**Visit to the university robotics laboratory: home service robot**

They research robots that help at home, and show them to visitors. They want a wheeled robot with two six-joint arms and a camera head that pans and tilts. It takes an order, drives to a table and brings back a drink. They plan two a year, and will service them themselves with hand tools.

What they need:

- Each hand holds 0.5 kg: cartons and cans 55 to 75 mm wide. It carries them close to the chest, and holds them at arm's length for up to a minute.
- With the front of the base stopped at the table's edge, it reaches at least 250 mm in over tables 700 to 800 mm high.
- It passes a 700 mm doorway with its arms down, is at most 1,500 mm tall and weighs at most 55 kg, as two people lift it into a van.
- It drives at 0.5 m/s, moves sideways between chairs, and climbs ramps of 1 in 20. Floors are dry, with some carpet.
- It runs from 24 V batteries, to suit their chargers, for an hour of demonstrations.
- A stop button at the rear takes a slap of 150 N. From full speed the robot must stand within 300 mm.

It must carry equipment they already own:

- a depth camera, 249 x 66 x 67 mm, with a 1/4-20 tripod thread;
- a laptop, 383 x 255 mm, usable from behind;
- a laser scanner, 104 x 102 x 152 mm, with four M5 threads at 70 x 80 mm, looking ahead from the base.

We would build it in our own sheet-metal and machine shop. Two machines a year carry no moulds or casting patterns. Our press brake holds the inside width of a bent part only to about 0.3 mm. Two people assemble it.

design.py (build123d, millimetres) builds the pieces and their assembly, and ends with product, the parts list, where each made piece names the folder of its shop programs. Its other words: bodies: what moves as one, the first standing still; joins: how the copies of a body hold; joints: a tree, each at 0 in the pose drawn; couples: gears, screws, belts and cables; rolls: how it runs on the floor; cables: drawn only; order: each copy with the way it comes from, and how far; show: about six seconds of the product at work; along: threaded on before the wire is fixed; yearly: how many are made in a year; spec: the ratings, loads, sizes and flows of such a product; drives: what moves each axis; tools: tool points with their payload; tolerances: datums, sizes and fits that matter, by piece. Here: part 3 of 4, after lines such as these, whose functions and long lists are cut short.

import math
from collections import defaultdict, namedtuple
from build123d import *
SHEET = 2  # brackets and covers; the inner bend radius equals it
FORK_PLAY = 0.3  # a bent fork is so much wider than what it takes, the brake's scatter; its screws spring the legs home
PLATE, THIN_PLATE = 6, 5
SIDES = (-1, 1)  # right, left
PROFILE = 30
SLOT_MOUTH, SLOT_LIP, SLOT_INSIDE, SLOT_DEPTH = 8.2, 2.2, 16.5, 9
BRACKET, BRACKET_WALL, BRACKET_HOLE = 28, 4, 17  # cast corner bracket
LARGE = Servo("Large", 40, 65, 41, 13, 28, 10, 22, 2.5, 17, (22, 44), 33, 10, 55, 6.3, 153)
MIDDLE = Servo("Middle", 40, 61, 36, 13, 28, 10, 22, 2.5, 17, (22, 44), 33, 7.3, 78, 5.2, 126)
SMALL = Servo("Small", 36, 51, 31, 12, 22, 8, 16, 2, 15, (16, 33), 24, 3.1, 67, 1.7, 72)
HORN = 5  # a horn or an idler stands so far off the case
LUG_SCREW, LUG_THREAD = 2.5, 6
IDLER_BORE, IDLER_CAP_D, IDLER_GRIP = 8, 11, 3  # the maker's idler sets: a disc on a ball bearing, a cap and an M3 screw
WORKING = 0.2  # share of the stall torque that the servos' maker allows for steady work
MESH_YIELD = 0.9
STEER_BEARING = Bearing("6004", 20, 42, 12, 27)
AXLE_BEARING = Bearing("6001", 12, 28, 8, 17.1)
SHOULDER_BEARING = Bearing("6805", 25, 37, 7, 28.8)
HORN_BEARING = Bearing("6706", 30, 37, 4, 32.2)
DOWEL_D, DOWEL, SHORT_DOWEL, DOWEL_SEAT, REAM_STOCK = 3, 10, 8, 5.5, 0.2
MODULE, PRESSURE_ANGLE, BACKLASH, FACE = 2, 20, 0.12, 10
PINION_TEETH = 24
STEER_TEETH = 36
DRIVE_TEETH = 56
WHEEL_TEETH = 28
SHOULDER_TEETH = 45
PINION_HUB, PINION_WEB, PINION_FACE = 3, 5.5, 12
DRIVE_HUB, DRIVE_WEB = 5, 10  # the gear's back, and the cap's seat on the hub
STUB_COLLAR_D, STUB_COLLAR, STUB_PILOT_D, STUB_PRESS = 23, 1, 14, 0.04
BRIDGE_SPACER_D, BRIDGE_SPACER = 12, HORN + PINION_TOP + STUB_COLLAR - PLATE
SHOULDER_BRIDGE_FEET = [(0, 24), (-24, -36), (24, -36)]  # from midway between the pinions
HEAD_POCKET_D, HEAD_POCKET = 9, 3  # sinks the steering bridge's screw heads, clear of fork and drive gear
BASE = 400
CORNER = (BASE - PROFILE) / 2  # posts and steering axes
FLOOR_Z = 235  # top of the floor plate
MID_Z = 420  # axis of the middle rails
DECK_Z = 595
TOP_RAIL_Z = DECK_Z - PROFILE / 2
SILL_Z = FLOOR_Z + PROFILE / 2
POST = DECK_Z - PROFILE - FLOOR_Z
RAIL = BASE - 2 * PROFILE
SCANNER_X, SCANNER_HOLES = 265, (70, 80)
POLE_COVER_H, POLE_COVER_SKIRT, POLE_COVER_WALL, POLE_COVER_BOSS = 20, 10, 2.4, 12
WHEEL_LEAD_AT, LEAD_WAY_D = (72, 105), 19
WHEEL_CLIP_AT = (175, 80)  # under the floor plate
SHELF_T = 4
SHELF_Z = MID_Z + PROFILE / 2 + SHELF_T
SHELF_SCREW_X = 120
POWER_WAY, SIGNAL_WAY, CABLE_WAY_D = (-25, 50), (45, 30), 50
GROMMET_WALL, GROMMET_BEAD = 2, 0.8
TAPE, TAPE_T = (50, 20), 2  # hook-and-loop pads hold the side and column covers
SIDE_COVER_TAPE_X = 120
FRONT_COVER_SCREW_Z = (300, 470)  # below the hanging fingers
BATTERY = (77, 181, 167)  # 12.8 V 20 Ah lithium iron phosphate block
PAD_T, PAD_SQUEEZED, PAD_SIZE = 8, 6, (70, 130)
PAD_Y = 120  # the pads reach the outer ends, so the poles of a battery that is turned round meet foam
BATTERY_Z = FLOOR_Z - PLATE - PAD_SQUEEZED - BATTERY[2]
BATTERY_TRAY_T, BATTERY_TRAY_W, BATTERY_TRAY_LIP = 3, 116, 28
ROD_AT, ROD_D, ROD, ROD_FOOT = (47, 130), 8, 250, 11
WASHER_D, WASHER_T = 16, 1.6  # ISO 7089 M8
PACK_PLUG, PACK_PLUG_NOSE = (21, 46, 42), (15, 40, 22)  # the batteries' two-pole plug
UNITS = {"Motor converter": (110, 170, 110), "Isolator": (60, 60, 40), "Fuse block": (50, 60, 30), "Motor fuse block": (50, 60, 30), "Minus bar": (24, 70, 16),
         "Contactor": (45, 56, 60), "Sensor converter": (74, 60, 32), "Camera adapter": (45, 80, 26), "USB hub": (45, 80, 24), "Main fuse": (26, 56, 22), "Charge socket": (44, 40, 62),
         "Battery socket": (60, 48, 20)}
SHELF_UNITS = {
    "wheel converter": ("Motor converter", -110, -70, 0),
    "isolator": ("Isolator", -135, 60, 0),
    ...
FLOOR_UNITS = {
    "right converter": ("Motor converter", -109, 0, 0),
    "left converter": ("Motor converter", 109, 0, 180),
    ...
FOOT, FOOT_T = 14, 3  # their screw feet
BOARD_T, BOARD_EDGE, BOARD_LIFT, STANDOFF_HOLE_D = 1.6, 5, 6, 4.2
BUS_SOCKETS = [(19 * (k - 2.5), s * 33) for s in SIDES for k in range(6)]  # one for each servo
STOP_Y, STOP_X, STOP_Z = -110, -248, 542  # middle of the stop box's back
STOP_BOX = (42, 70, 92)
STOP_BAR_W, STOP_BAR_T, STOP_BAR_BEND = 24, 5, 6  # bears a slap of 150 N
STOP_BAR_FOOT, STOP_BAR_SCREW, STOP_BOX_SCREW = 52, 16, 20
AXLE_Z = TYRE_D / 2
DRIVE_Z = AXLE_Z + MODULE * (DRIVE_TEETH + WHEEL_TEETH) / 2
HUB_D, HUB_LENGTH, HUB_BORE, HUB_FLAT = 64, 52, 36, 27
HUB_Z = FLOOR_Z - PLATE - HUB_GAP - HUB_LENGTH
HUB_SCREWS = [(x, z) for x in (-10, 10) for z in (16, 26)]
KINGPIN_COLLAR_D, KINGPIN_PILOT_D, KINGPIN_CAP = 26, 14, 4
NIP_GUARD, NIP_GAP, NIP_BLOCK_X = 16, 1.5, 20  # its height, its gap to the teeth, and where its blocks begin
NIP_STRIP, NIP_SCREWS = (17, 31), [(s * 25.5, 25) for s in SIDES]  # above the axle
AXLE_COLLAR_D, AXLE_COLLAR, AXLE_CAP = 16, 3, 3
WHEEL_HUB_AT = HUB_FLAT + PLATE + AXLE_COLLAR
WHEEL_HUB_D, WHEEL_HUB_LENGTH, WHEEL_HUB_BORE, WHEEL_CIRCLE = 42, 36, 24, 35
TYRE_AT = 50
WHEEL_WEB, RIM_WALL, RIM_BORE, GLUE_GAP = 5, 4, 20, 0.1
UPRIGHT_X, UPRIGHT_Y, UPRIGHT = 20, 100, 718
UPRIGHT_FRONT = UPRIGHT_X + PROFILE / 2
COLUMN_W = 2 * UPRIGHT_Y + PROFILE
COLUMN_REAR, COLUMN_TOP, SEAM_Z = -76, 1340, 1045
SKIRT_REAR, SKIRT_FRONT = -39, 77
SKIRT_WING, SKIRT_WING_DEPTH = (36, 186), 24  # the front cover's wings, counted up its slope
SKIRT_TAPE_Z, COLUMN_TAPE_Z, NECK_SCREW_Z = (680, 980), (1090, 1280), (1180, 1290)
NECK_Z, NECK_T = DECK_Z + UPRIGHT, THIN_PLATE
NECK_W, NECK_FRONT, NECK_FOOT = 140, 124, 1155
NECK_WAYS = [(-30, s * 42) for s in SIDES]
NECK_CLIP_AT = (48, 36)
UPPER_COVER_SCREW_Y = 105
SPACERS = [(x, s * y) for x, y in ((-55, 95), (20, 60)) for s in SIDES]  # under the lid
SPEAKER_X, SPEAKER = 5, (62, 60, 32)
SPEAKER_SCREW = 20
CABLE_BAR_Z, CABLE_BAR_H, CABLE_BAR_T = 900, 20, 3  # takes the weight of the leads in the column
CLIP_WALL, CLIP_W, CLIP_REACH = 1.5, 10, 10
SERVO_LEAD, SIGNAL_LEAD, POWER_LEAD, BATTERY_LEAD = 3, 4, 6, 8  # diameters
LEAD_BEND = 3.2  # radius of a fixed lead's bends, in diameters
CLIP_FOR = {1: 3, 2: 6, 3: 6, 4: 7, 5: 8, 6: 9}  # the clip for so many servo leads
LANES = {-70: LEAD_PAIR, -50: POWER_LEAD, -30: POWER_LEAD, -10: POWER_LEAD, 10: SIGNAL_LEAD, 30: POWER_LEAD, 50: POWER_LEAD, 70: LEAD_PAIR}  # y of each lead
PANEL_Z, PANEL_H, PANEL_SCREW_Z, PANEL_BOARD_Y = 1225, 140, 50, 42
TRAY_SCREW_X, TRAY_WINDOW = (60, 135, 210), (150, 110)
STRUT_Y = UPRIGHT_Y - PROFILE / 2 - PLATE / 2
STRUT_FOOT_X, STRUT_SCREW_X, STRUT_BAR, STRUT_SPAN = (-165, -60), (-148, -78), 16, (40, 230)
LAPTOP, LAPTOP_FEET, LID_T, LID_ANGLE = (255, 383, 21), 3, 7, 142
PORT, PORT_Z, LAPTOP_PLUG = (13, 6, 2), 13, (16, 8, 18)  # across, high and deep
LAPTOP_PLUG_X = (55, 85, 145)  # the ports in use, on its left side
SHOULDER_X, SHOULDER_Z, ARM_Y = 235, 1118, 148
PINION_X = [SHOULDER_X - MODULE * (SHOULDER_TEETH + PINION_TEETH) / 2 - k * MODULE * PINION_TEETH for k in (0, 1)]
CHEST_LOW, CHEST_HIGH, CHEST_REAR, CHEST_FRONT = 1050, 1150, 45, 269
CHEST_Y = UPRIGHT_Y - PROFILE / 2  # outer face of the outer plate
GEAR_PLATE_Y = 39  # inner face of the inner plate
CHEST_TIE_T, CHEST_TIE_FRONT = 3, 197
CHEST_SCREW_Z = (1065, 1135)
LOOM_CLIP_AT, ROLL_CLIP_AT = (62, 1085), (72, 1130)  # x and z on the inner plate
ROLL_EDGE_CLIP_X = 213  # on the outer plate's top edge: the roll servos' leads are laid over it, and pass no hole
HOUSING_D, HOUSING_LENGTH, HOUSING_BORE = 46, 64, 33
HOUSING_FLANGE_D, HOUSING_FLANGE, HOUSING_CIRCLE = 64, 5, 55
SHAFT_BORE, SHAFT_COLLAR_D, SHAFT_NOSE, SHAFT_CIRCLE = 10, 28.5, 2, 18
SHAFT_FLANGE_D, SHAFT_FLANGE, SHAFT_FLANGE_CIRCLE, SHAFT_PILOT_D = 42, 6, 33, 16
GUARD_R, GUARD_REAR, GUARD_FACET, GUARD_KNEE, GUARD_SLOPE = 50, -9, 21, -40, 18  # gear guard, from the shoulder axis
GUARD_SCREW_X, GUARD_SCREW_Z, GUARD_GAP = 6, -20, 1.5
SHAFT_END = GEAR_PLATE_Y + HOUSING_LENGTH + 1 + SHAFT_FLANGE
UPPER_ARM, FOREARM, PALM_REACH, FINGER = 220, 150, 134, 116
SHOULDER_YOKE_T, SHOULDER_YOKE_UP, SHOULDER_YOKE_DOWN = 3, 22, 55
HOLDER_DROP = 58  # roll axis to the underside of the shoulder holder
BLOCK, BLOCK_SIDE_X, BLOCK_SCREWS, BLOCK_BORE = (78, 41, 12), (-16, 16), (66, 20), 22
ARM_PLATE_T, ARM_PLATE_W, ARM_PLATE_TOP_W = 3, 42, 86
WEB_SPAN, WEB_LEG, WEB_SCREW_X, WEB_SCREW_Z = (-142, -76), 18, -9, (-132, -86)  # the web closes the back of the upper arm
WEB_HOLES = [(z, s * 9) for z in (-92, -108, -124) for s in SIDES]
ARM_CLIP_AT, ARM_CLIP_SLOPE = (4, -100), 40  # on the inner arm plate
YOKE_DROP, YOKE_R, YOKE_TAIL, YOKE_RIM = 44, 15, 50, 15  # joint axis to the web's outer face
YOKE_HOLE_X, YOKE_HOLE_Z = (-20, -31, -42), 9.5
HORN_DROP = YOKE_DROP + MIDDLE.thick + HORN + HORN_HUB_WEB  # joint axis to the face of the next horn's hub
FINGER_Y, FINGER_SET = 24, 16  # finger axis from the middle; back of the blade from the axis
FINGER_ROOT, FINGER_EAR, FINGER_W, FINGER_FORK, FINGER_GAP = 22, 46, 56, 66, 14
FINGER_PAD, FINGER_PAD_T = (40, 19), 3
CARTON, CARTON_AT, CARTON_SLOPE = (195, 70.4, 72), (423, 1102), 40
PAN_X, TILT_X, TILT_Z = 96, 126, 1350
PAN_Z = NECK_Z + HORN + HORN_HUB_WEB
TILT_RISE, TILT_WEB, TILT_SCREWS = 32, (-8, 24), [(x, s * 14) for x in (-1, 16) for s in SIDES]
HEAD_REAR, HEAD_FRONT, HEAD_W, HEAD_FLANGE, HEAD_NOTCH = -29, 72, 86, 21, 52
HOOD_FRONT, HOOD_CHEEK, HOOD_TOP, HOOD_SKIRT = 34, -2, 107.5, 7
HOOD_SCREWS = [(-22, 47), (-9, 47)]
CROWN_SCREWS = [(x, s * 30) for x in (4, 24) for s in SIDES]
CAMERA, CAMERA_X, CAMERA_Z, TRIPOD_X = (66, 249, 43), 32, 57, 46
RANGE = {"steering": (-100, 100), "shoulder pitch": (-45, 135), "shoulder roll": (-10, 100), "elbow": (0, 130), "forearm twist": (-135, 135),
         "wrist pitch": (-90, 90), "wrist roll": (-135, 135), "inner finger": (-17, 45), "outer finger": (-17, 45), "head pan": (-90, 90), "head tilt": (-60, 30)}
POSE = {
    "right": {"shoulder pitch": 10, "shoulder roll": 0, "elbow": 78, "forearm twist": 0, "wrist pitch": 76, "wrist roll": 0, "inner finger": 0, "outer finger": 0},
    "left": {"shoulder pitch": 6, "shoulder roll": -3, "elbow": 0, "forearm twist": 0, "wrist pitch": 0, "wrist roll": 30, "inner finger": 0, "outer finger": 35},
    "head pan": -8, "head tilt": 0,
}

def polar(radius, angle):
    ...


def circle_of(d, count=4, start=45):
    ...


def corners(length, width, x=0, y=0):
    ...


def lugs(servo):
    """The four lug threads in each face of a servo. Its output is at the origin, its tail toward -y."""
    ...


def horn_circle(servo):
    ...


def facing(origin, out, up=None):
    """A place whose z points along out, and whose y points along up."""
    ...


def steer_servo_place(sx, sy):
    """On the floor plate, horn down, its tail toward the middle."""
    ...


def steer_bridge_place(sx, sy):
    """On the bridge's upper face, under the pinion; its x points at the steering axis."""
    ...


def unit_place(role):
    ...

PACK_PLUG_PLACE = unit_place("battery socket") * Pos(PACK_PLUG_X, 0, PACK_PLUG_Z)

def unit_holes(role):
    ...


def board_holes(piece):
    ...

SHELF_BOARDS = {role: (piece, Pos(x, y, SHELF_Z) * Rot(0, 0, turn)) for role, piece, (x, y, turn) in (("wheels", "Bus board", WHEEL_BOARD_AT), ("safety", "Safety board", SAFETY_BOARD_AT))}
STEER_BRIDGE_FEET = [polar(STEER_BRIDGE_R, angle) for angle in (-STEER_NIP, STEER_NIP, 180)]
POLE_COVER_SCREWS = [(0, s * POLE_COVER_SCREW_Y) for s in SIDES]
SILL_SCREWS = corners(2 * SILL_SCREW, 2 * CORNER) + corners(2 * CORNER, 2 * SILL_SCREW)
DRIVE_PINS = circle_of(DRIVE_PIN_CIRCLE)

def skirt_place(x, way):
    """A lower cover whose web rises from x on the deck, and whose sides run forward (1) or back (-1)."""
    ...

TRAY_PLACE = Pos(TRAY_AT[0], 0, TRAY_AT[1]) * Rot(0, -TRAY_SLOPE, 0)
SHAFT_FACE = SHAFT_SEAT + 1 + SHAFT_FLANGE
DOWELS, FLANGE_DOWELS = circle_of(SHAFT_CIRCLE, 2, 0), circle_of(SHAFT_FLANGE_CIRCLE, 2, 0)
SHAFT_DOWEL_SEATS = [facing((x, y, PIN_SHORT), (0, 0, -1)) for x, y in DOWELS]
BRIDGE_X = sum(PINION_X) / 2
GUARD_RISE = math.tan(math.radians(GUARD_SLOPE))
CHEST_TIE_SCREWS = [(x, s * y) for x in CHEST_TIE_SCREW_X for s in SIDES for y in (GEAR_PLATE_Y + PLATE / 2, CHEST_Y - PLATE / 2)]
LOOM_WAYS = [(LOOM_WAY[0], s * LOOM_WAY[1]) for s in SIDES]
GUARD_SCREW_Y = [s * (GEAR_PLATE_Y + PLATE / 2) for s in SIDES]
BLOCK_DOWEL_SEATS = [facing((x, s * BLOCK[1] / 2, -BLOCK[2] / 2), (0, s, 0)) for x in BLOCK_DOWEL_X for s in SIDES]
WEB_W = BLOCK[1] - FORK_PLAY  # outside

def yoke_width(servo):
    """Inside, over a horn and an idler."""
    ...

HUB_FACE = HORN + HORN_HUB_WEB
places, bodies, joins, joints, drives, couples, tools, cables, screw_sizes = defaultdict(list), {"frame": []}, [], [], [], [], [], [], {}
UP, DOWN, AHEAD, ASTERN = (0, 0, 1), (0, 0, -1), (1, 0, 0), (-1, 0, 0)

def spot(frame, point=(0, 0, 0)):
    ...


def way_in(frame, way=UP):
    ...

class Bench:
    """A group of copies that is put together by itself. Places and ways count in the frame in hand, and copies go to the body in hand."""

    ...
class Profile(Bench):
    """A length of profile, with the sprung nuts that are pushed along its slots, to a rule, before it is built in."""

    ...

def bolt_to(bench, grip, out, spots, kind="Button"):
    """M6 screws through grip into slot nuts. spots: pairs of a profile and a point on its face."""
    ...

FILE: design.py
def hinge(name, on, moves, frame, axis, span=None, pose=0):
    joints.append({"name": name, "type": "hinge", "on": on, "moves": moves, "at": spot(frame), "axis": way_in(frame, axis)} | ({"range": [end - pose for end in span]} if span else {}))


def drive(joint, by, servo, speed, count=1, ratio=1):
    peak = servo.stall * count * ratio * (MESH_YIELD if ratio != 1 else 1)
    drives.append({"joint": joint, "by": by, "rated": round(WORKING * peak, 2), "peak": round(peak, 1), "speed": speed, "brake": False})


def in_mesh(place, teeth, other, other_teeth):
    """place, turned about its z until its teeth lie in the gaps of the gear at other."""
    def bearing_of(a, b):
        p = (a.inverse() * b).position
        return math.degrees(math.atan2(p.Y, p.X))

    sense = Vector(way_in(place)).dot(Vector(way_in(other)))
    turn = bearing_of(place, other) + 180 / teeth + round(sense) * bearing_of(other, place) * other_teeth / teeth
    return place * Rot(0, 0, turn % (360 / teeth))


def front_of(servo, off=0):
    return Pos(0, 0, servo.thick / 2 + off)


def back_of(servo, off=0):
    return Rot(0, 180, 0) * Pos(0, 0, servo.thick / 2 + off)


def fit_pinion(bench, horn, body):
    """A pinion on a large servo's horn; horn is the servo's place, turned as the pinion stands."""
    bench.on(horn * front_of(LARGE, HORN), body)
    pinion = bench.put("Pinion", Location(), UP, 25)
    bench.screws("Button", LARGE.screw, 10, Pos(0, 0, PINION_WEB), horn_circle(LARGE))
    return pinion


def press_dowels(bench, seat, mouths, proud, piece="Short dowel", length=SHORT_DOWEL):
    """Pins, pressed into the copy seat; each stands so far out along the z of its mouth."""
    for at in mouths:
        joins.append([bench.put(piece, at * Pos(0, 0, proud - length), way_in(at), length), seat, "press"])


def fit_bridge(bench, name, piece, at, feet, sunk, pinions):
    """A bridge on its spacers; at lies on its face toward the pinions. sunk: how deep its screw heads lie. pinions: the place, the body and the copy of each."""
    group = Bench(name, at)
    bridge = group.put(piece, Location())
    for place, body, pinion in pinions:
        axis = Pos((at.inverse() * place).position.X, 0, 0)
        stub = group.put("Pinion stub", axis, UP, 10)
        outer, inner = (group.copy(f"Pinion bearing {ring} ring", axis * Pos(0, 0, STUB_COLLAR), on) for ring, on in (("outer", body), ("inner", "frame")))
        group.step([outer, inner], UP, 15)
        joins.extend([[stub, bridge, "press"], [inner, stub, "press"], [outer, pinion, "glue"]])
    turned_over = [(x, -y) for x, y in feet]
    bench.on(at * Rot(180, 0, 0), "frame").several("Bridge spacer", Pos(0, 0, -BRIDGE_SPACER), turned_over, 20)
    bench.fit(group, UP, 15)
    bench.screws("Button", 4, 25 - sunk, Pos(0, 0, THIN_PLATE - sunk), turned_over)


def fit_horn_bearing(bench, plate, top, turning):
    """Presses the bearing into plate; top lies on the plate's outer face, round the horn. Gives the inner ring, which goes to the body turning."""
    return bench.bearing("Horn bearing", top * Pos(0, 0, -HORN_BEARING.width), way_in(top), plate, turning)


def fit_horn_hub(bench, ring, face, turning):
    """The hub slides into ring and onto the horn, and so centres the servo before its screws go in.
    face: on the servo's face, round its horn; turning: the frame in which that holds for the hub, and the hub's body."""
    frame, body = bench.frame, bench.body
    joins.append([bench.on(*turning).put("Horn hub", face, way_in(face), 10), ring, "glue"])
    bench.on(frame, body)


def fit_yoke_screws(bench, servo, at):
    """The screws of a yoke into the horn and the idler; at is the servo's place as the yoke sees it."""
    kind, off = "Button" if servo.screw > 2 else "Cap", HORN + FORK_PLAY / 2 + SHEET
    bench.screws(kind, servo.screw, 6, at * front_of(servo, off), horn_circle(servo))
    bench.screws(kind, servo.screw, 6, at * back_of(servo, off), circle_of(servo.circle, 2))


def fit_held_servo(bench, servo, at, way, moving, holes=None, clipped=None):
    """A servo between two legs, with its idler set. moving: the frame in which at holds for the yoke, and the yoke's body. clipped: a back lug that is left to a clip's screw."""
    frame, body, size = bench.frame, bench.body, "Small" if servo is SMALL else "Large"
    pair = bench.servo(servo, at[0], way, 70, (moving[0] * at[1], moving[1]))
    for face, left in ((front_of, None), (back_of, clipped)):
        bench.screws("Button", LUG_SCREW, 6, at[0] * face(servo, ARM_PLATE_T if servo is LARGE else FORK_PLAY / 2 + SHEET), [lug for lug in holes or lugs(servo) if lug != left])
    disc, back = bench.on(*moving).copy(f"{size} idler", at[1] * back_of(servo)), at[0] * back_of(servo)
    bench.on(frame, body).step([disc, bench.copy(f"{size} idler cap", back)], way_in(back), 8)
    bench.screws("Button", 3, 8, back * Pos(0, 0, IDLER_GRIP))
    return pair


leads = {}  # the plug of each servo, by its joint
clips = {}  # the two mouths of each P-clip that ends a loop
frames = {"frame": Location()}  # of each body
boards = {}  # the top face of each board, by what it serves
wheels = []

def build_wheel_module(floor, robot, sx, sy, post):
    name = f"{'front' if sx > 0 else 'rear'} {'left' if sy > 0 else 'right'}"
    fork, wheel, gear, pinion = (f"{name} {part}" for part in ("fork", "wheel", "drive gear", "steering pinion"))
    frames[fork] = axis = Pos(sx * CORNER, sy * CORNER, 0) * Rot(0, 0, 90 + 90 * sy)  # its -y points outward
    hub_place, out = axis * Pos(0, 0, HUB_Z), (0, -1, 0)

    servo_place = steer_servo_place(sx, sy)
    horn_place = in_mesh(servo_place, PINION_TEETH, hub_place, STEER_TEETH)
    steer_servo = floor.on(Location(), "frame").servo(LARGE, servo_place, UP, 20, (horn_place, pinion))
    floor.screws("Button", LUG_SCREW, 10, servo_place * front_of(LARGE, PLATE), lugs(LARGE))
    leads[f"{name} steering"] = floor.plug(LARGE, servo_place, steer_servo[0], sx * sy * -1)
    steer_pinion = fit_pinion(floor, horn_place, pinion)
    fit_bridge(floor, f"{name} steering bridge", "Steering bridge", steer_bridge_place(sx, sy), STEER_BRIDGE_FEET, HEAD_POCKET, [(servo_place, pinion, steer_pinion)])
    floor.on(Location(), "frame").clip(f"{name} floor", CLIP_FOR[1], (sx * WHEEL_CLIP_AT[0], sy * WHEEL_CLIP_AT[1], FLOOR_Z - PLATE), DOWN, (sx, 0, 0), (0, sy, 0))

    bench = Bench(f"{name} steering hub", hub_place, fork)
    steer_hub = bench.put("Steering hub", Location())
    bench.bearing("Steering bearing", Pos(0, 0, HUB_LENGTH - STEER_BEARING.width), UP, steer_hub, "frame")
    bench.on(hub_place, "frame").put("Kingpin", Pos(0, 0, HUB_LENGTH), UP, 55)
    bench.put("Kingpin spacer", Pos(0, 0, STEER_BEARING.width), DOWN)
    bench.on(hub_place, fork).bearing("Steering bearing", Location(), DOWN, steer_hub, "frame")
    robot.on(Location(), "frame").fit(post, UP)
    robot.fit(bench, DOWN)
    robot.on(hub_place, "frame").put("Kingpin cap", Pos(0, 0, -KINGPIN_CAP), DOWN, 10)
    robot.screws("Cap", 8, 80, facing((0, 0, -KINGPIN_CAP), DOWN))

    axle = axis * facing((0, -WHEEL_HUB_AT, AXLE_Z), out)
    servo_place = axis * facing((0, -HUB_FLAT + LARGE.thick / 2, DRIVE_Z), out)
    horn_place = in_mesh(servo_place, DRIVE_TEETH, axle, WHEEL_TEETH)
    spindle = Bench(f"{name} wheel hub", axle, wheel)
    wheel_hub = spindle.put("Wheel hub", Location())
    spindle.bearing("Axle bearing", Location(), DOWN, wheel_hub, fork)
    spindle.on(axle, fork).put("Stub axle", Location(), DOWN, 45)
    spindle.put("Axle spacer", Pos(0, 0, AXLE_BEARING.width), UP)
    spindle.on(axle, wheel).bearing("Axle bearing", Pos(0, 0, WHEEL_HUB_LENGTH - AXLE_BEARING.width), UP, wheel_hub, fork)
    bench = Bench(fork, axle, fork)
    fork_plate = bench.put("Fork plate", Pos(0, 0, -AXLE_COLLAR - PLATE))
    ring = fit_horn_bearing(bench, fork_plate, Pos(0, DRIVE_Z - AXLE_Z, -AXLE_COLLAR), gear)
    bench.put("Nip guard", Pos(0, 0, -AXLE_COLLAR), UP, 20)
    bench.screws("Button", 4, 22, Pos(0, 0, NIP_GUARD - AXLE_COLLAR), NIP_SCREWS)
    bench.fit(spindle, UP, 20)
    bench.put("Axle cap", Pos(0, 0, WHEEL_HUB_LENGTH), UP, 10)
    bench.screws("Cap", 6, 60, Pos(0, 0, WHEEL_HUB_LENGTH + AXLE_CAP))
    bench.put("Axle cap", facing((0, 0, -AXLE_COLLAR - PLATE), DOWN), DOWN, 15)
    bench.put("Lock nut M6", facing((0, 0, -AXLE_COLLAR - PLATE - AXLE_CAP), DOWN), DOWN, 15)
    drive_servo = bench.on(servo_place, fork).servo(LARGE, Location(), DOWN, 20, (horn_place, gear))
    carrier = Bench(f"{name} drive hub", horn_place * front_of(LARGE, HORN), gear)
    joins.append([drive_hub := carrier.put("Drive hub", Location()), ring, "glue"])
    press_dowels(carrier, drive_hub, [Pos(x, y, DRIVE_HUB) for x, y in DRIVE_PINS], DRIVE_WEB - DRIVE_HUB)
    bench.fit(carrier, UP, 15)  # it centres the servo before its screws go in
    bench.screws("Button", LUG_SCREW, 10, front_of(LARGE, PLATE), lugs(LARGE))
    leads[wheel] = bench.plug(LARGE, Location(), drive_servo[0], sx * sy)
    bench.clip(fork, CLIP_FOR[1], (-sx * sy * LARGE.lug_x, -LARGE.lug_rows[0], -LARGE.thick / 2), DOWN, (sx * sy, 0, 0), (0, -1, 0), (LUG_SCREW, 8))
    robot.on(axis, fork).fit(bench, out)
    robot.screws("Button", 5, 16, facing((0, -HUB_FLAT - PLATE, HUB_Z), out), HUB_SCREWS)
    drive_gear = robot.on(carrier.frame, gear).put("Drive gear", Location(), UP, 25)
    robot.put("Drive cap", Pos(0, 0, DRIVE_WEB), UP, 10)
    robot.screws("Cap", LARGE.screw, 16, Pos(0, 0, DRIVE_WEB + SHEET), horn_circle(LARGE))
    bench = Bench(f"{name} tyre and rim", axle * Pos(0, 0, TYRE_AT - WHEEL_HUB_AT), wheel)
    rim = bench.put("Wheel rim", Location())
    joins.append([tyre := bench.put("Tyre", Location(), UP), rim, "glue"])
    robot.on(axle, wheel).fit(bench, UP)
    robot.screws("Cap", 3, 10, Pos(0, 0, WHEEL_HUB_LENGTH + WHEEL_WEB), circle_of(WHEEL_CIRCLE))

    hinge(f"{name} steering", "frame", fork, hub_place, UP, RANGE["steering"])
    hinge(pinion, "frame", pinion, steer_servo_place(sx, sy), DOWN)
    hinge(wheel, fork, wheel, axle, (0, 0, sy))
    hinge(gear, fork, gear, servo_place, (0, 0, sy))
    couples.append({"follows": pinion, "drive": f"{name} steering", "ratio": -STEER_TEETH / PINION_TEETH, "between": [steer_pinion, steer_hub]})
    couples.append({"follows": gear, "drive": wheel, "ratio": -WHEEL_TEETH / DRIVE_TEETH, "between": [drive_gear, wheel_hub]})
    drive(f"{name} steering", steer_servo, LARGE, 120, ratio=STEER_TEETH / PINION_TEETH)
    drive(wheel, drive_servo, LARGE, 520, ratio=WHEEL_TEETH / DRIVE_TEETH)
    wheels.append([wheel, tyre])


def fit_grommets(bench, hole, t, z, points):
    bench.several(f"Grommet {hole}x{t}", Pos(0, 0, z), points, t + 2 * GROMMET_WALL + 2)


def fit_units(bench, units, z):
    for role, (piece, *place) in units.items():
        bench.put(piece, unit_place(role), UP, 120)
    bench.screws("Cap", 4, 8, Pos(0, 0, z + FOOT_T), [hole for role in units for hole in unit_holes(role)])


def tape(bench, under, at):
    """A hook-and-loop pad, stuck on the copy under."""
    joins.append([pad := bench.put("Tape pad", at, way_in(at), 10), under, "glue"])
    return pad


def fit_cover(bench, piece, place, way, travel, pads):
    cover = bench.put(piece, place, way, travel)
    joins.extend([pad, cover, "glue"] for pad in pads)
    return cover


def fit_board(bench, piece, role, at, sheet_t, sheet):
    """A board on four standoffs that are pressed into sheet; at lies on the sheet's near face."""
    for name in bench.several(f"Standoff M3x{sheet_t + BOARD_LIFT}", at * Pos(0, 0, -sheet_t), board_holes(piece), 12):
        joins.append([name, sheet, "press"])
    bench.put(piece, at * Pos(0, 0, BOARD_LIFT), way_in(at), 20)
    boards[role] = at * Pos(0, 0, BOARD_LIFT + BOARD_T)
    bench.screws("Button", 3, 6, at * Pos(0, 0, BOARD_LIFT + BOARD_T), board_holes(piece))


def build_base(robot):
    """Gives the profiles that later parts are bolted to."""
    half, under = RAIL / 2, FLOOR_Z - PLATE
    floor = Bench("floor")
    plate = floor.put("Floor plate", Pos(0, 0, under))
    fit_grommets(floor, LEAD_WAY_D, PLATE, FLOOR_Z, corners(2 * WHEEL_LEAD_AT[0], 2 * WHEEL_LEAD_AT[1]))
    fit_units(floor, FLOOR_UNITS, FLOOR_Z)
    robot.fit(floor)
    sills = {s: Profile("Sill rail", (-half, s * CORNER, SILL_Z), AHEAD, RAIL) for s in SIDES}
    ends = {s: Profile("Sill rail", (s * CORNER, -half, SILL_Z), (0, 1, 0), RAIL) for s in SIDES}
    for rail in (*sills.values(), *ends.values()):
        floor.fit(rail, UP)
    bolt_to(floor, PLATE, DOWN, [(sills[y / CORNER] if abs(y) == CORNER else ends[x / CORNER], (x, y, FLOOR_Z)) for x, y in SILL_SCREWS])
    floor.put("Scanner", Pos(SCANNER_X, 0, FLOOR_Z), UP)
    floor.screws("Button", 5, 12, facing((SCANNER_X, 0, under), DOWN), corners(*SCANNER_HOLES))

    floor.put("Pole cover", Pos(0, 0, FLOOR_Z), UP)
    floor.screws("Button", 4, 25, Pos(0, 0, FLOOR_Z + POLE_COVER_H), POLE_COVER_SCREWS)
    tray_z = BATTERY_Z - BATTERY_TRAY_T
    for s in SIDES:
        joins.append([floor.put("Battery pad", Pos(0, s * PAD_Y, under - PAD_T), DOWN), plate, "glue"])
    rods = corners(2 * ROD_AT[0], 2 * ROD_AT[1])
    pack = Bench("batteries")
    tray = pack.put("Battery tray", Pos(0, 0, tray_z))
    pack.several("Battery rod", Pos(0, 0, tray_z - ROD_FOOT + ROD), rods, 20)
    pack.several("Lock nut M8", facing((0, 0, tray_z), DOWN), rods, 20)
    pack.several("Nut M8", Pos(0, 0, BATTERY_Z), rods, ROD)
    for s in SIDES:  # the pads press the batteries onto the tray, between its lips and the rods
        joins.append([pack.put("Battery", Pos(0, s * (BATTERY[1] + 1) / 2, BATTERY_Z) * Rot(0, 0, 90 + 90 * s), UP), tray, "rests"])
    floor.fit(pack, DOWN, 190)
    # To change the batteries, pull their plug: that parts both poles from the robot and its frame. The rods are fast in the tray; the nuts on top wind it
    # down 42 mm, onto the rods' feet, and the leads' arches give that. The pole bolts then lie in the open, 43 mm under the plate, and are undone from
    # the front and the rear. The leads draw up through the cover's slots, and each battery lifts out over the lip at its side.
    floor.several("Washer M8", Pos(0, 0, FLOOR_Z), rods, 65)
    floor.several("Lock nut M8", Pos(0, 0, FLOOR_Z + WASHER_T), rods, 65)
    joins.append([floor.put("Battery plug", PACK_PLUG_PLACE, UP, PACK_PLUG_NOSE[2]), "Battery socket-1", "press"])

    posts = {(sx, sy): Profile("Post", (sx * CORNER, sy * CORNER, FLOOR_Z), UP, POST) for sx in SIDES for sy in SIDES}
    for (sx, sy), post in posts.items():
        build_wheel_module(floor, robot, sx, sy, post)
    robot.on(Location(), "frame")
    middles = {s: Profile("Rail", (-half, s * CORNER, MID_Z), AHEAD, RAIL) for s in SIDES}
    middle_ends = [Profile("Rail", (s * CORNER, -half, MID_Z), (0, 1, 0), RAIL) for s in SIDES]
    for rail in (*middles.values(), *middle_ends):  # each stops on the keys that stand in its posts' holes, and is drawn tight with them
        robot.fit(rail, UP, 170)

    bench = Bench("shelf")
    shelf = bench.put("Shelf", Pos(0, 0, SHELF_Z - SHELF_T))
    fit_grommets(bench, CABLE_WAY_D, SHELF_T, SHELF_Z, [POWER_WAY, SIGNAL_WAY])
    for role, (piece, at) in SHELF_BOARDS.items():
        fit_board(bench, piece, role, at, SHELF_T, shelf)
    fit_units(bench, SHELF_UNITS, SHELF_Z)
    robot.fit(bench, UP, 140)
    bolt_to(robot, SHELF_T, UP, [(middles[y / CORNER], (x, y, SHELF_Z - SHELF_T)) for x, y in corners(2 * SHELF_SCREW_X, 2 * CORNER)])

    deck = Bench("deck")
    crosses = {s: Profile("Cross rail", (s * CORNER, -BASE / 2, TOP_RAIL_Z), (0, 1, 0), BASE) for s in SIDES}
    tops = {y: Profile("Rail", (-half, y, TOP_RAIL_Z), AHEAD, RAIL) for y in (-CORNER, -UPRIGHT_Y, UPRIGHT_Y, CORNER)}
    deck.fit(crosses[-1])
    for y, rail in tops.items():
        deck.fit(rail, (0, 1, 0), round(BASE / 2 - y + 20))
    deck.fit(crosses[1], (0, 1, 0), BASE + 10)
    for post in posts.values():
        robot.screws("Button", 8, 20, Pos(post.start + post.along * (POST + SLOT_LIP)))
    robot.fit(deck, (0, 1, 0), BASE + 10)
    return posts, sills, tops, crosses, [*middles.values(), *middle_ends, *tops.values()]


def build_gearbox(side, upright, pitch):
    """One side of the chest on its upright. pitch is the frame that turns with the shoulder shaft."""
    name, out, inward = "left" if side > 0 else "right", (0, side, 0), (0, -side, 0)
    shoulder = f"{name} shoulder"

    def flat(y):
        return facing((SHOULDER_X, side * (y + PLATE / 2) + PLATE / 2, SHOULDER_Z), (0, -1, 0))

    def along(y, way, frame=Pos(SHOULDER_X, side * ARM_Y, SHOULDER_Z)):
        return frame * facing((0, side * (y - ARM_Y), 0), way)

    cartridge = Bench(f"{name} shoulder bearings", along(GEAR_PLATE_Y, out), "frame")
    housing = cartridge.put("Shoulder housing", Location())
    cartridge.bearing("Shoulder bearing", Pos(0, 0, HOUSING_LENGTH - SHOULDER_BEARING.width), UP, housing, shoulder)
    shaft = Bench(f"{name} shoulder shaft", along(GEAR_PLATE_Y, out, pitch) * Pos(0, 0, -SHAFT_NOSE), shoulder)
    pinned = shaft.put("Shoulder shaft", Location())
    press_dowels(shaft, pinned, [Pos(x, y, SHAFT_FACE) for x, y in FLANGE_DOWELS], SHOULDER_YOKE_T)
    press_dowels(shaft, pinned, SHAFT_DOWEL_SEATS, DOWEL / 2, "Dowel", DOWEL)
    cartridge.on(along(GEAR_PLATE_Y, out, pitch), shoulder).fit(shaft, UP, 75)
    cartridge.put("Shoulder spacer", Pos(0, 0, SHOULDER_BEARING.width), DOWN, 60)
    cartridge.on(along(GEAR_PLATE_Y, out), "frame").bearing("Shoulder bearing", Location(), DOWN, housing, shoulder)

    bench = Bench(f"{name} chest")
    bench.put("Chest outer plate", flat(CHEST_Y - PLATE))
    bench.clip(f"{name} chest edge", CLIP_FOR[2], (ROLL_EDGE_CLIP_X, side * (CHEST_Y - PLATE / 2), CHEST_HIGH), UP, ASTERN, out)
    bench.fit(upright, out, 20)  # one gauge bar, from the upright's top, sets the height of both plates
    bolt_to(bench, PLATE, inward, [(upright, (UPRIGHT_X, side * CHEST_Y, z)) for z in CHEST_SCREW_Z])
    bench.fit(cartridge, out)
    bench.screws("Cap", 4, 12, along(CHEST_Y + HOUSING_FLANGE, out), circle_of(HOUSING_CIRCLE))
    motors = Bench(f"{name} shoulder motors")
    motors.put("Chest inner plate", flat(GEAR_PLATE_Y))
    for leads_of, count, (x, z), toward, heading in (("loom", 6, LOOM_CLIP_AT, AHEAD, DOWN), ("roll", 2, ROLL_CLIP_AT, UP, AHEAD)):
        motors.clip(f"{name} chest {leads_of}", CLIP_FOR[count], (x, side * (GEAR_PLATE_Y + PLATE), z), out, toward, heading)
    bench.fit(motors, inward)
    gear_place = along(GEAR_PLATE_Y, inward, pitch)
    driven = bench.on(gear_place, shoulder).put("Shoulder gear", Location(), UP, 25)
    bench.screws("Cap", 4, 20, Pos(0, 0, SHAFT_NOSE + FACE), circle_of(SHAFT_CIRCLE))
    hinge(f"{shoulder} pitch", "frame", shoulder, pitch, (0, -1, 0), RANGE["shoulder pitch"], POSE[name]["shoulder pitch"])

    other, teeth, leader, pairs, pinions = gear_place, SHOULDER_TEETH, f"{shoulder} pitch", [], []
    for which, x in zip(("front", "rear"), PINION_X):
        body = f"{name} {which} pinion"
        at = facing((x, side * (GEAR_PLATE_Y + PLATE + LARGE.thick / 2), SHOULDER_Z), inward)
        horn = in_mesh(at, PINION_TEETH, other, teeth)
        pairs.append(motors.servo(LARGE, at, out, 20, (horn, body)))
        motors.screws("Button", LUG_SCREW, 10, at * front_of(LARGE, PLATE), lugs(LARGE))
        leads[f"{shoulder} pitch {which}"] = motors.plug(LARGE, at, pairs[-1][0], 0)
        pinion = fit_pinion(bench, horn, body)
        hinge(body, "frame", body, at, (0, 0, side))
        couples.append({"follows": body, "drive": leader, "ratio": -teeth / PINION_TEETH, "between": [pinion, driven]})
        pinions.append((at, body, pinion))
        other, teeth, leader, driven = horn, PINION_TEETH, body, pinion
    fit_bridge(bench, f"{shoulder} bridge", "Shoulder bridge", facing((BRIDGE_X, side * (GEAR_PLATE_Y - BRIDGE_SPACER), SHOULDER_Z), out), SHOULDER_BRIDGE_FEET, 0, pinions)
    # Two servos drive this axis through their meshed pinions; the drive names the front one and rates both
    drive(f"{shoulder} pitch", pairs[0], LARGE, 60, 2, SHOULDER_TEETH / PINION_TEETH)

    bench.on(along(SHAFT_END, out, pitch), shoulder).put("Shoulder yoke", Rot(0, 0, 90), UP, 20)
    bench.screws("Button", 4, 8, Pos(0, 0, SHOULDER_YOKE_T), circle_of(SHAFT_FLANGE_CIRCLE))
    return bench


def build_arm(robot, side, pitch):
    name = "left" if side > 0 else "right"
    pose, out, inward = POSE[name], (0, side, 0), (0, -side, 0)
    shoulder, upper_arm, elbow, forearm, wrist, palm = (f"{name} {link}" for link in ("shoulder", "upper arm", "elbow link", "forearm", "wrist link", "palm"))
    frames[shoulder] = pitch
    frames[upper_arm] = pitch * Rot(side * pose["shoulder roll"], 0, 0)
    frames[elbow] = frames[upper_arm] * Pos(0, 0, -UPPER_ARM) * Rot(0, -pose["elbow"], 0)
    frames[forearm] = frames[elbow] * Rot(0, 0, pose["forearm twist"])
    frames[wrist] = frames[forearm] * Pos(0, 0, -FOREARM) * Rot(0, -pose["wrist pitch"], 0)
    frames[palm] = frames[wrist] * Rot(0, 0, pose["wrist roll"])
    across = facing((0, 0, 0), out, DOWN)  # a servo across the arm, its horn outward
    lengthwise = facing((0, 0, -YOKE_DROP - MIDDLE.thick / 2), DOWN, AHEAD)  # a servo on a yoke's web
    on_horn = Pos(0, 0, -HORN_DROP) * Rot(180, 0, 0)

    def joint(kind, on, moves, axis, by, servo, speed, count=1):
        hinge(f"{name} {kind}", on, moves, frames[moves], axis, RANGE[kind], pose[kind])
        drive(f"{name} {kind}", by, servo, speed, count)

    def yoke_with_servo(group, yoke, takes, count, link, turns, kind, piece, turn):
        """A yoke for the servo takes, with a clip for count leads; on its web a middle servo, whose horn turns piece."""
        bench, face = Bench(f"{name} {group}", frames[link], link), lengthwise * front_of(MIDDLE)
        bench.put(yoke, Pos(0, 0, -YOKE_DROP))
        pair = bench.servo(MIDDLE, lengthwise, DOWN, 20, (frames[turns] * lengthwise, turns))
        bench.screws("Button", LUG_SCREW, 6, lengthwise * back_of(MIDDLE, SHEET), lugs(MIDDLE))
        leads[f"{name} {kind}"] = bench.plug(MIDDLE, lengthwise, pair[0], side)
        bench.clip(link, CLIP_FOR[count], (YOKE_HOLE_X[0], -side * (yoke_width(takes) / 2 + SHEET), YOKE_HOLE_Z - YOKE_DROP), inward, AHEAD, DOWN, nut=True)
        carrier = Bench(f"{name} {kind} bearing", frames[link], link)
        ring = fit_horn_bearing(carrier, carrier.put("Bearing plate", face * Rot(0, 0, 90)), face * Pos(0, 0, THIN_PLATE), turns)
        bench.fit(carrier, DOWN, 10)
        fit_horn_hub(bench, ring, face, (frames[turns], turns))
        bench.screws("Button", LUG_SCREW, 10, face * Pos(0, 0, THIN_PLATE), lugs(MIDDLE))
        bench.on(frames[turns], turns).put(piece, on_horn * Rot(0, 0, turn), DOWN, 20)
        bench.screws("Button", MIDDLE.screw, 10, on_horn * Pos(0, 0, SHEET), horn_circle(MIDDLE))
        joint(kind, link, turns, UP, pair, MIDDLE, 120)
        return bench

    arm = Bench(f"{name} arm", frames[upper_arm], upper_arm)
    press_dowels(arm, arm.put("Arm block", Pos(0, 0, -HOLDER_DROP)), [Pos(0, 0, -HOLDER_DROP) * at for at in BLOCK_DOWEL_SEATS], ARM_PLATE_T)
    arm.put("Shoulder holder", Pos(0, 0, -HOLDER_DROP) * Rot(0, 0, 90), UP)
    arm.screws("Button", 4, 12, Pos(0, 0, SHEET - HOLDER_DROP), corners(*BLOCK_SCREWS))
    rolls = {s: facing((s * LARGE.thick / 2, 0, 0), (s, 0, 0)) for s in SIDES}
    for s, at in rolls.items():
        pair = arm.servo(LARGE, at, UP, 70, (pitch * at, shoulder))
        arm.screws("Button", LUG_SCREW, 6, at * front_of(LARGE, FORK_PLAY / 2 + SHEET), lugs(LARGE))
        leads[f"{shoulder} roll", s] = arm.plug(LARGE, at, pair[0], s * side)
    # Both servos drive this axis; the drive names the front one and rates both
    joint("shoulder roll", shoulder, upper_arm, (side, 0, 0), pair, LARGE, 60, 2)
    for s in SIDES:
        arm.put("Arm plate", facing((0, s * (BLOCK[1] + ARM_PLATE_T) / 2 + ARM_PLATE_T / 2, 0), (0, -1, 0)), (0, s, 0), 20)
        arm.screws("Button", 3, 8, facing((0, s * (BLOCK[1] / 2 + ARM_PLATE_T), -HOLDER_DROP - BLOCK[2] / 2), (0, s, 0)), [(x, 0) for x in BLOCK_SIDE_X])
    bench = Bench(f"{name} arm web", frames[upper_arm], upper_arm)
    web = bench.put("Arm web", Plane((-ARM_PLATE_W / 2, 0, 0), x_dir=UP, z_dir=AHEAD).location)
    for s in SIDES:
        nuts = bench.several("Clinch nut M3", facing((WEB_SCREW_X, s * (WEB_W / 2 - SHEET), 0), (0, -s, 0)), [(0, z) for z in WEB_SCREW_Z], 5)
        joins.extend([nut, web, "press"] for nut in nuts)
    bench.clip(f"{name} web", CLIP_FOR[2], (-ARM_PLATE_W / 2, side * WEB_HOLES[1][1], WEB_HOLES[1][0]), ASTERN, UP, out, nut=True)
    arm.fit(bench, ASTERN, 30)
    for s in SIDES:
        arm.screws("Button", 3, 8, facing((WEB_SCREW_X, s * (BLOCK[1] / 2 + ARM_PLATE_T), 0), (0, s, 0)), [(0, z) for z in WEB_SCREW_Z])
    forward, down = polar(1, -ARM_CLIP_SLOPE)
    arm.clip(upper_arm, CLIP_FOR[6], (ARM_CLIP_AT[0], -side * (BLOCK[1] / 2 + ARM_PLATE_T), ARM_CLIP_AT[1]), inward, (down, 0, -forward), (forward, 0, down), (3, 6))
    at = Pos(0, 0, -UPPER_ARM) * across
    pair = fit_held_servo(arm, LARGE, (at, across), DOWN, (frames[elbow], elbow))
    leads[f"{name} elbow"] = arm.plug(LARGE, at, pair[0], -side)
    joint("elbow", upper_arm, elbow, (0, -1, 0), pair, LARGE, 90)

    lower = yoke_with_servo("lower arm", "Arm yoke", LARGE, 5, elbow, forearm, "forearm twist", "Wrist holder", 0)
    at = Pos(0, 0, -FOREARM) * across
    pair = fit_held_servo(lower, MIDDLE, (at, across), DOWN, (frames[wrist], wrist), clipped=(-side * MIDDLE.lug_x, -MIDDLE.lug_rows[1]))
    lower.clip(forearm, CLIP_FOR[4], (MIDDLE.lug_x, -side * ((MIDDLE.thick + FORK_PLAY) / 2 + SHEET), MIDDLE.lug_rows[1] - FOREARM), inward, AHEAD, DOWN, (LUG_SCREW, 10))
    leads[f"{name} wrist pitch"] = lower.plug(MIDDLE, at, pair[0], side)
    joint("wrist pitch", forearm, wrist, (0, -1, 0), pair, MIDDLE, 120)

    hand = yoke_with_servo("hand", "Wrist yoke", MIDDLE, 3, wrist, palm, "wrist roll", "Palm", 90)
    ahead = facing((0, 0, 0), AHEAD, DOWN)
    for s in SIDES:
        kind = "outer finger" if s == side else "inner finger"
        body, root = f"{name} {kind}", Pos(0, s * FINGER_Y, -PALM_REACH)
        frames[body] = frames[palm] * root * Rot(s * pose[kind], 0, 0)
        pair = fit_held_servo(hand.on(frames[palm], palm), SMALL, (root * ahead, ahead), DOWN, (frames[body], body), lugs(SMALL)[::3])
        leads[body] = hand.plug(SMALL, root * ahead, pair[0], -s)
        bench = Bench(body, frames[body] * Plane((0, s * FINGER_SET, 0), x_dir=DOWN, z_dir=(0, -s, 0)).location, body)
        finger = bench.put("Finger", Location())
        pads = bench.several("Finger pad", Pos(FINGER - 2 - FINGER_PAD[0] / 2, 0, SHEET), [(0, k * (FINGER_W + FINGER_GAP) / 4) for k in SIDES], 10)
        joins.extend([pad, finger, "glue"] for pad in pads)
        hand.on(frames[body], body).fit(bench, DOWN)
        fit_yoke_screws(hand, SMALL, ahead)
        joint(kind, palm, body, (s, 0, 0), pair, SMALL, 90)
    lug = ((SMALL.thick + FORK_PLAY) / 2 + SHEET, SMALL.lug_x - FINGER_Y, SMALL.lug_rows[1] - PALM_REACH)
    hand.on(frames[palm], palm).clip(palm, CLIP_FOR[2], lug, AHEAD, (0, 1, 0), DOWN, (LUG_SCREW, 10))
    tools.append({"on": f"Palm-{len(places['Palm'])}", "at": spot(frames[palm], (0, 0, FINGER_PAD[0] / 2 - PALM_REACH - FINGER)), "payload_kg": 0.5})

    lower.on(frames[wrist], wrist).fit(hand, DOWN)
    fit_yoke_screws(lower, MIDDLE, across)
    arm.on(frames[elbow], elbow).fit(lower, DOWN)
    fit_yoke_screws(arm, LARGE, across)
    robot.on(pitch, shoulder).fit(arm, out, 70)
    for at in rolls.values():
        robot.screws("Button", LARGE.screw, 6, at * front_of(LARGE, HORN + FORK_PLAY / 2 + SHOULDER_YOKE_T), horn_circle(LARGE))


def build_head(robot):
    frames["neck"] = pan = Pos(PAN_X, 0, PAN_Z) * Rot(0, 0, POSE["head pan"])
    frames["head"] = tilt = pan * Pos(TILT_X - PAN_X, 0, TILT_Z - PAN_Z) * Rot(0, -POSE["head tilt"], 0)
    neck = Bench("neck")
    plate = neck.put("Neck plate", Pos(0, 0, NECK_Z))
    fit_grommets(neck, CABLE_WAY_D, NECK_T, NECK_Z + NECK_T, NECK_WAYS)
    neck.clip("camera", POWER_LEAD, (*NECK_CLIP_AT, NECK_Z + NECK_T), UP, (0, 1, 0), ASTERN)
    upright, axis = facing((0, 0, -HUB_FACE - MIDDLE.thick / 2), UP, AHEAD), Pos(PAN_X, 0, PAN_Z)
    ring = fit_horn_bearing(neck.on(axis, "frame"), plate, upright * front_of(MIDDLE, NECK_T), "neck")
    pair = neck.servo(MIDDLE, upright, DOWN, 20, (pan * upright, "neck"))
    fit_horn_hub(neck, ring, upright * front_of(MIDDLE), (pan, "neck"))
    neck.screws("Button", LUG_SCREW, 10, upright * front_of(MIDDLE, NECK_T), lugs(MIDDLE))
    leads["head pan"] = neck.plug(MIDDLE, upright, pair[0], -1)
    hinge("head pan", "frame", "neck", pan, UP, RANGE["head pan"], POSE["head pan"])
    drive("head pan", pair, MIDDLE, 90)

    neck.on(pan, "neck").put("Pan bracket", Location(), UP, 20)
    neck.screws("Button", MIDDLE.screw, 10, Pos(0, 0, SHEET), horn_circle(MIDDLE))
    lying = facing((0, 0, 0), (0, -1, 0), AHEAD)
    at = Pos(TILT_X - PAN_X, 0, TILT_Z - PAN_Z) * lying
    pair = fit_held_servo(neck, MIDDLE, (at, lying), AHEAD, (tilt, "head"))
    leads["head tilt"] = neck.plug(MIDDLE, at, pair[0], -1)
    hinge("head tilt", "neck", "head", tilt, (0, -1, 0), RANGE["head tilt"], POSE["head tilt"])
    drive("head tilt", pair, MIDDLE, 90)

    head = Bench("head", tilt, "head")
    plate = head.put("Head plate", Pos(0, 0, TILT_RISE))
    for s in SIDES:
        nuts = head.several("Clinch nut M3", facing((0, s * (HEAD_W / 2 - SHEET), 0), (0, -s, 0)), [(s * x, z) for x, z in HOOD_SCREWS], 5)
        joins.extend([nut, plate, "press"] for nut in nuts)
    head.put("Tilt yoke", Pos(0, 0, TILT_RISE) * Rot(180, 0, 0), DOWN, 20)
    head.screws("Button", 3, 8, Pos(0, 0, TILT_RISE - SHEET) * Rot(180, 0, 0), TILT_SCREWS)
    head.several("Nut M3", Pos(0, 0, TILT_RISE + SHEET), TILT_SCREWS, 10)
    head.put("Camera", Location(), UP)
    head.put("Tripod screw", facing((TRIPOD_X, 0, TILT_RISE), DOWN), DOWN, 12)
    hood = Bench("hood", tilt * Pos(0, 0, HOOD_TOP), "head")
    hood.put("Hood", Rot(180, 0, 0))
    hood.several("Rubber buffer", Pos(0, 0, -SHEET) * Rot(180, 0, 0), CROWN_SCREWS, 10)
    hood.screws("Button", 3, 5, Location(), CROWN_SCREWS)
    head.fit(hood, ASTERN, 70)
    for s in SIDES:
        head.screws("Button", 3, 6, facing((0, s * (HEAD_W / 2 + SHEET), 0), (0, s, 0)), [(-s * x, z) for x, z in HOOD_SCREWS])
    neck.on(tilt, "head").fit(head, UP)
    fit_yoke_screws(neck, MIDDLE, lying)
    robot.on(Location(), "frame").fit(neck, UP)
    robot.screws("Button", 8, 20, Pos(UPRIGHT_X, 0, NECK_Z + NECK_T), [(0, s * UPRIGHT_Y) for s in SIDES])

def build_robot():
    robot = Bench("robot")
    posts, sills, tops, crosses, screwed = build_base(robot)
    rear, front, column = UPRIGHT_X - PROFILE / 2, UPRIGHT_FRONT, COLUMN_W / 2

    uprights = {s: Profile("Upright", (UPRIGHT_X, s * UPRIGHT_Y, DECK_Z), UP, UPRIGHT) for s in SIDES}
    pitches = {s: Pos(SHOULDER_X, s * ARM_Y, SHOULDER_Z) * Rot(0, -POSE[name]["shoulder pitch"], 0) for s, name in zip(SIDES, ("right", "left"))}
    for s, upright in uprights.items():
        robot.fit(build_gearbox(s, upright, pitches[s]), UP)
        for way, x in zip(SIDES, (rear, front)):
            robot.put("Corner bracket", Pos(x, s * UPRIGHT_Y, DECK_Z) * Rot(0, 0, 90 - 90 * way), (way, 0, 1))
            bolt_to(robot, BRACKET_WALL, UP, [(tops[s * UPRIGHT_Y], (x + way * BRACKET_HOLE, s * UPRIGHT_Y, DECK_Z))], "Cap")
            bolt_to(robot, BRACKET_WALL, (way, 0, 0), [(upright, (x, s * UPRIGHT_Y, DECK_Z + BRACKET_HOLE))], "Cap")
    robot.put("Chest tie", Pos(0, 0, CHEST_HIGH), UP, 20)
    robot.screws("Button", 3, 8, Pos(0, 0, CHEST_HIGH + CHEST_TIE_T), CHEST_TIE_SCREWS)
    bench = Bench("lower chest tie")
    bench.put("Chest tie", Pos(0, 0, CHEST_LOW - CHEST_TIE_T))
    fit_grommets(bench, LEAD_WAY_D, CHEST_TIE_T, CHEST_LOW, LOOM_WAYS)
    robot.fit(bench, DOWN, 20)
    robot.screws("Button", 3, 8, Pos(0, 0, CHEST_LOW - CHEST_TIE_T) * Rot(180, 0, 0), CHEST_TIE_SCREWS)
    axis = Pos(SHOULDER_X, 0, SHOULDER_Z)
    robot.put("Gear guard", axis, (1, 0, GUARD_RISE), 110)
    robot.screws("Button", 3, 8, axis * Pos(0, 0, GUARD_R + SHEET), [(GUARD_SCREW_X, y) for y in GUARD_SCREW_Y])
    robot.screws("Button", 3, 8, axis * facing((GUARD_R + SHEET, 0, 0), AHEAD), [(y, GUARD_SCREW_Z) for y in GUARD_SCREW_Y])

    bench = Bench("cable bar", facing((rear, 0, CABLE_BAR_Z), ASTERN))
    bench.put("Cable bar", Location())
    for y, d in LANES.items():
        bench.put(f"Cable clip {d}", Pos(CLIP_REACH - y, 0, CABLE_BAR_T), UP, 15)
    bench.screws("Button", 3, 6, Pos(0, 0, CABLE_BAR_T + 2 * CLIP_WALL), [(CLIP_REACH - y, 0) for y in LANES])
    robot.fit(bench, ASTERN)
    bolt_to(robot, CABLE_BAR_T, ASTERN, [(uprights[s], (rear, s * UPRIGHT_Y, CABLE_BAR_Z)) for s in SIDES])

    bench, back = Bench("board panel"), facing((rear, 0, PANEL_Z), ASTERN)
    panel = bench.put("Board panel", back)
    for s in SIDES:
        fit_board(bench, "Bus board", s, back * Pos(-s * PANEL_BOARD_Y, 0, SHEET) * Rot(0, 0, 90), SHEET, panel)
    robot.fit(bench, ASTERN)
    bolt_to(robot, SHEET, ASTERN, [(uprights[s], (rear, s * UPRIGHT_Y, PANEL_Z + k * PANEL_SCREW_Z)) for s in SIDES for k in SIDES])
    robot.put("Neck cover", Plane((front, 0, NECK_FOOT), x_dir=UP, z_dir=AHEAD).location, UP, 170)
    bolt_to(robot, SHEET, AHEAD, [(uprights[s], (front, s * UPRIGHT_Y, z)) for s in SIDES for z in NECK_SCREW_Z])
    build_head(robot)

    def column_pads(heights):
        return [tape(robot, uprights[s].bar, facing((UPRIGHT_X, s * column, z), (0, s, 0), AHEAD)) for s in SIDES for z in heights]

    skirt = fit_cover(robot, "Lower rear cover", skirt_place(SKIRT_REAR, 1), ASTERN, 130, column_pads(SKIRT_TAPE_Z))
    fit_cover(robot, "Upper cover", Plane((COLUMN_REAR, 0, SEAM_Z + 1), x_dir=UP, z_dir=AHEAD).location, ASTERN, 130, column_pads(COLUMN_TAPE_Z))
    robot.screws("Button", 2.5, 6, facing((COLUMN_REAR, 0, NECK_Z + NECK_T / 2), ASTERN), [(s * UPPER_COVER_SCREW_Y, 0) for s in SIDES])
    bench = Bench("lower front cover", skirt_place(SKIRT_FRONT, -1))
    cover = bench.put("Lower front cover", Location())
    for s in SIDES:
        for along in (SKIRT_WING[0] + TAPE[0] / 2, SKIRT_WING[1] - TAPE[0] / 2):
            joins.append([tape(bench, cover, facing((along, s * column, SKIRT_WING_DEPTH - TAPE[1] / 2), (0, s, 0))), skirt, "glue"])
    robot.fit(bench, AHEAD)
    robot.several("Lid spacer", Pos(0, 0, NECK_Z + NECK_T), SPACERS, 30)
    bench = Bench("column lid")
    bench.put("Column lid", Pos(0, 0, COLUMN_TOP - SHEET))
    bench.put("Speaker", Pos(SPEAKER_X, 0, COLUMN_TOP), UP)
    bench.screws("Button", 3, 8, facing((SPEAKER_X, 0, COLUMN_TOP - SHEET), DOWN), [(0, s * SPEAKER_SCREW) for s in SIDES])
    robot.fit(bench, UP)
    robot.screws("Button", 3, 8, Pos(0, 0, COLUMN_TOP), SPACERS)

    robot.put("Front cover", Pos(BASE / 2, 0, DECK_Z), UP, 380)
    bolt_to(robot, SHEET, AHEAD, [(posts[1, s], (BASE / 2, s * CORNER, z)) for s in SIDES for z in FRONT_COVER_SCREW_Z])
    for s in SIDES:
        pads = [tape(robot, rail.bar, facing((k * SIDE_COVER_TAPE_X, s * BASE / 2, z), (0, s, 0))) for rail, z in ((sills[s], SILL_Z), (tops[s * CORNER], TOP_RAIL_Z)) for k in SIDES]
        fit_cover(robot, "Side cover", facing((0, s * (BASE / 2 + TAPE_T + SHEET / 2) + SHEET / 2, FLOOR_Z), (0, -1, 0)), (0, s, 0), 40, pads)

    bench, back = Bench("stop button"), facing((STOP_X, STOP_Y, STOP_Z), ASTERN)
    bench.put("Stop bracket", Pos(-CORNER, STOP_Y, DECK_Z))
    bench.step([bench.copy("Stop box", back), *[bench.copy(piece, back * Pos(0, 0, STOP_BOX[0])) for piece in ("Stop collar", "Stop mushroom")]], ASTERN)
    bench.screws("Button", 4, 16, facing((STOP_X + STOP_BAR_T, STOP_Y, STOP_Z), AHEAD), [(0, s * STOP_BOX_SCREW) for s in SIDES])
    robot.fit(bench, UP)
    bolt_to(robot, STOP_BAR_T, UP, [(crosses[-1], (-CORNER, STOP_Y + s * STOP_BAR_SCREW, DECK_Z)) for s in SIDES])

    for s in SIDES:
        robot.put("Laptop strut", facing((0, s * STRUT_Y + PLATE / 2, DECK_Z), (0, -1, 0)), UP)
        bolt_to(robot, PLATE, (0, -s, 0), [(tops[s * UPRIGHT_Y], (x, s * (STRUT_Y + PLATE / 2), TOP_RAIL_Z)) for x in STRUT_SCREW_X])
        robot.steps[-1] = {"put": robot.steps[-1]["put"], "path": [[0, -s * 30, 0], [0, 0, 250]]}
    tray = robot.on(TRAY_PLACE, "frame").put("Laptop tray", Location(), UP)
    robot.screws("Button", 3, 8, Location(), [(x, s * STRUT_Y) for x in TRAY_SCREW_X for s in SIDES])
    lid = Pos(LAPTOP[0] - 4, 0, LAPTOP_FEET + LAPTOP[2] + 5) * Rot(0, 180 + LID_ANGLE, 0) * Rot(180, 0, 0)
    robot.step([laptop := robot.copy("Laptop", Location()), robot.copy("Laptop lid", lid), robot.copy("Laptop screen", lid)], UP)
    joins.append([laptop, tray, "rests"])
    joins.extend([robot.put("Laptop plug", facing((x, LAPTOP[1] / 2, PORT_Z), (0, 1, 0)), (0, 1, 0), 10), laptop, "press"] for x in LAPTOP_PLUG_X)

    for s in SIDES:
        build_arm(robot, s, pitches[s])
    robot.on(Location(), "right inner finger").put("Carton", Pos(CARTON_AT[0], -ARM_Y, CARTON_AT[1]) * Rot(0, -CARTON_SLOPE, 0), (1, 0, 1), 120)
    for rail in screwed:
        for end in (0, 1):
            rail.end_screw(end)
    groups, steps = robot.order()
    return groups + steps


order = build_robot()

# ======== Wiring
PALE, BLACK, RED = "white rubber", "black rubber", "#d9605f rubber"


def on(body, *point):
    return body, spot(frames[body], point)


def end_at(frame, point=(0, 0, 0), way=UP, body="frame"):
    return body, spot(frame, point), way_in(frame, way)


def terminal(role, x, y, z=0, way=UP):
    """On a unit: z counts from its top, and x from its front if the terminal faces forward."""
    length, width, height = UNITS[(SHELF_UNITS | FLOOR_UNITS)[role][0]]
    return end_at(unit_place(role), (x + (length / 2 if way == AHEAD else 0), y, height + z), way)


def on_bodies(points):
    """Plain points lie on the frame."""
    return [p if isinstance(p[0], str) else ("frame", p) for p in points]


def headed(points):
    """Gives each point between the ends the heading of its neighbours, unless it has one."""
    points = on_bodies(points)
    line = [Vector(p[1]) for p in points]
    headings = [((b - a).normalized() + (c - b).normalized()).normalized() for a, b, c in zip(line, line[1:], line[2:])]
    return [points[0], *[(*p, heading)[:3] for p, heading in zip(points[1:], headings)], points[-1]]


def lead(d, finish, *way):
    """A cable in easy curves from one end, which it leaves squarely, by way of points on bodies to the other."""
    *via, (body, point, out) = headed(way)
    cables.append({"d": d, "finish": finish, "through": [[p[0], *([round(v, 3) for v in vector] for vector in p[1:])] for p in (*via, (body, point, -Vector(out)))]})


def laid(d, finish, start, *way):
    """A fixed cable in straight runs from corner to corner, with a bend at each."""
    line, bends = [Vector(p[1]) for p in on_bodies((start, *way))], []
    for a, b, c in zip(line, line[1:], line[2:]):
        before, after = (b - a).normalized(), (c - b).normalized()
        run = max(1, LEAD_BEND * d * math.tan(math.radians(before.get_angle(after)) / 2))
        bends += [("frame", b - before * run, before), ("frame", b + after * run, after)]
    lead(d, finish, start, *bends, way[-1])


def loom(heads, *stretches):
    """Servo leads that start each by its own head, and then run tied side by side. A stretch: the points of the bundle, and the tails by which leads leave it there."""
    ways, across = [list(head) for head in heads], Vector(1, 1, 1)
    middle = iter(headed([point for points, tails in stretches for point in points]))
    for points, tails in stretches:
        for body, point, heading in [next(middle) for _ in points]:
            along = Vector(heading)
            across = (across - along * across.dot(along)).normalized()
            for way, (u, v) in zip(ways, circle_of(CLIP_FOR[len(ways)] - SERVO_LEAD, len(ways))):
                way.append((body, Vector(point) + across * u + along.cross(across) * v, along))
        for tail in tails:
            lead(SERVO_LEAD, PALE, *ways.pop(), *tail)


def lane(way, k, z):
    """At the height z in one of the ten lanes round a cable hole of the shelf."""
    x, y = circle_of(CABLE_WAY_D - 16, 10, 0)[k]
    return way[0] + x, way[1] + y, z


def up_column(y, aside=0):
    """Up one of the lanes, through its clip; aside from its middle where two leads share it."""
    x, y = UPRIGHT_X - PROFILE / 2 - CABLE_BAR_T - CLIP_WALL - LANES[y] / 2, y + aside
    return (10, y, DECK_Z - 35), (x, y, DECK_Z + 60), *[(x, y, CABLE_BAR_Z + rise) for rise in (-20, 20, 50)], (-35, y, SEAM_Z)


def bus_socket(board, k):
    return end_at(boards[board], (*BUS_SOCKETS[k], 0))


def above(end, height, aside=(0, 0, 0)):
    return end[0], [round(p + height * w + a, 3) for p, w, a in zip(end[1], end[2], aside)]


def wire_wheels():
    for sx, sy, k, sockets in ((-1, 1, 3, (10, 11)), (-1, -1, 7, (6, 7)), (1, -1, 9, (1, 2)), (1, 1, 1, (4, 5))):
        name = f"{'front' if sx > 0 else 'rear'} {'left' if sy > 0 else 'right'}"
        fork, steer, wheel = f"{name} fork", leads[f"{name} steering"], leads[f"{name} wheel"]
        x, y = sx * WHEEL_LEAD_AT[0], sy * WHEEL_LEAD_AT[1]
        heads = [(socket, above(socket, 50, (-25 * (1 + (sx > 0)), 0, 0))) for socket in (bus_socket("wheels", n) for n in sockets)]
        down = [("frame", lane(SIGNAL_WAY, k, z), DOWN) for z in (SHELF_Z + 25, SHELF_Z - 10)]
        down += [((x + SIGNAL_WAY[0]) / 2, (y + SIGNAL_WAY[1]) / 2, 385), ("frame", (x, y, 320), DOWN)]
        # The drive's lead has a loop of 170 mm between two clips, and needs 150 at full lock. It hangs straight inboard of the steering axis, where neither tyre nor gear comes.
        under = [("frame", (x, y, FLOOR_Z - PLATE), DOWN), (sx * 92, sy * 88, 210), (sx * 140, sy * 54, 218), (sx * 174, sy * 54, 225), *clips[f"{name} floor"]]
        loop = [(sx * CORNER, sy * 102, 205), (sx * CORNER, sy * 104, 155), on(fork, 0, 58, 136), on(fork, -sx * sy * 6, 30, 155), *clips[fork]]
        loom(heads, (down, [[(sx * 104, sy * 96, 280), steer], [*under, *loop, on(fork, sx * sy * 12, 22, 104), on(fork, sx * sy * 40, 8, 106), wheel]]))
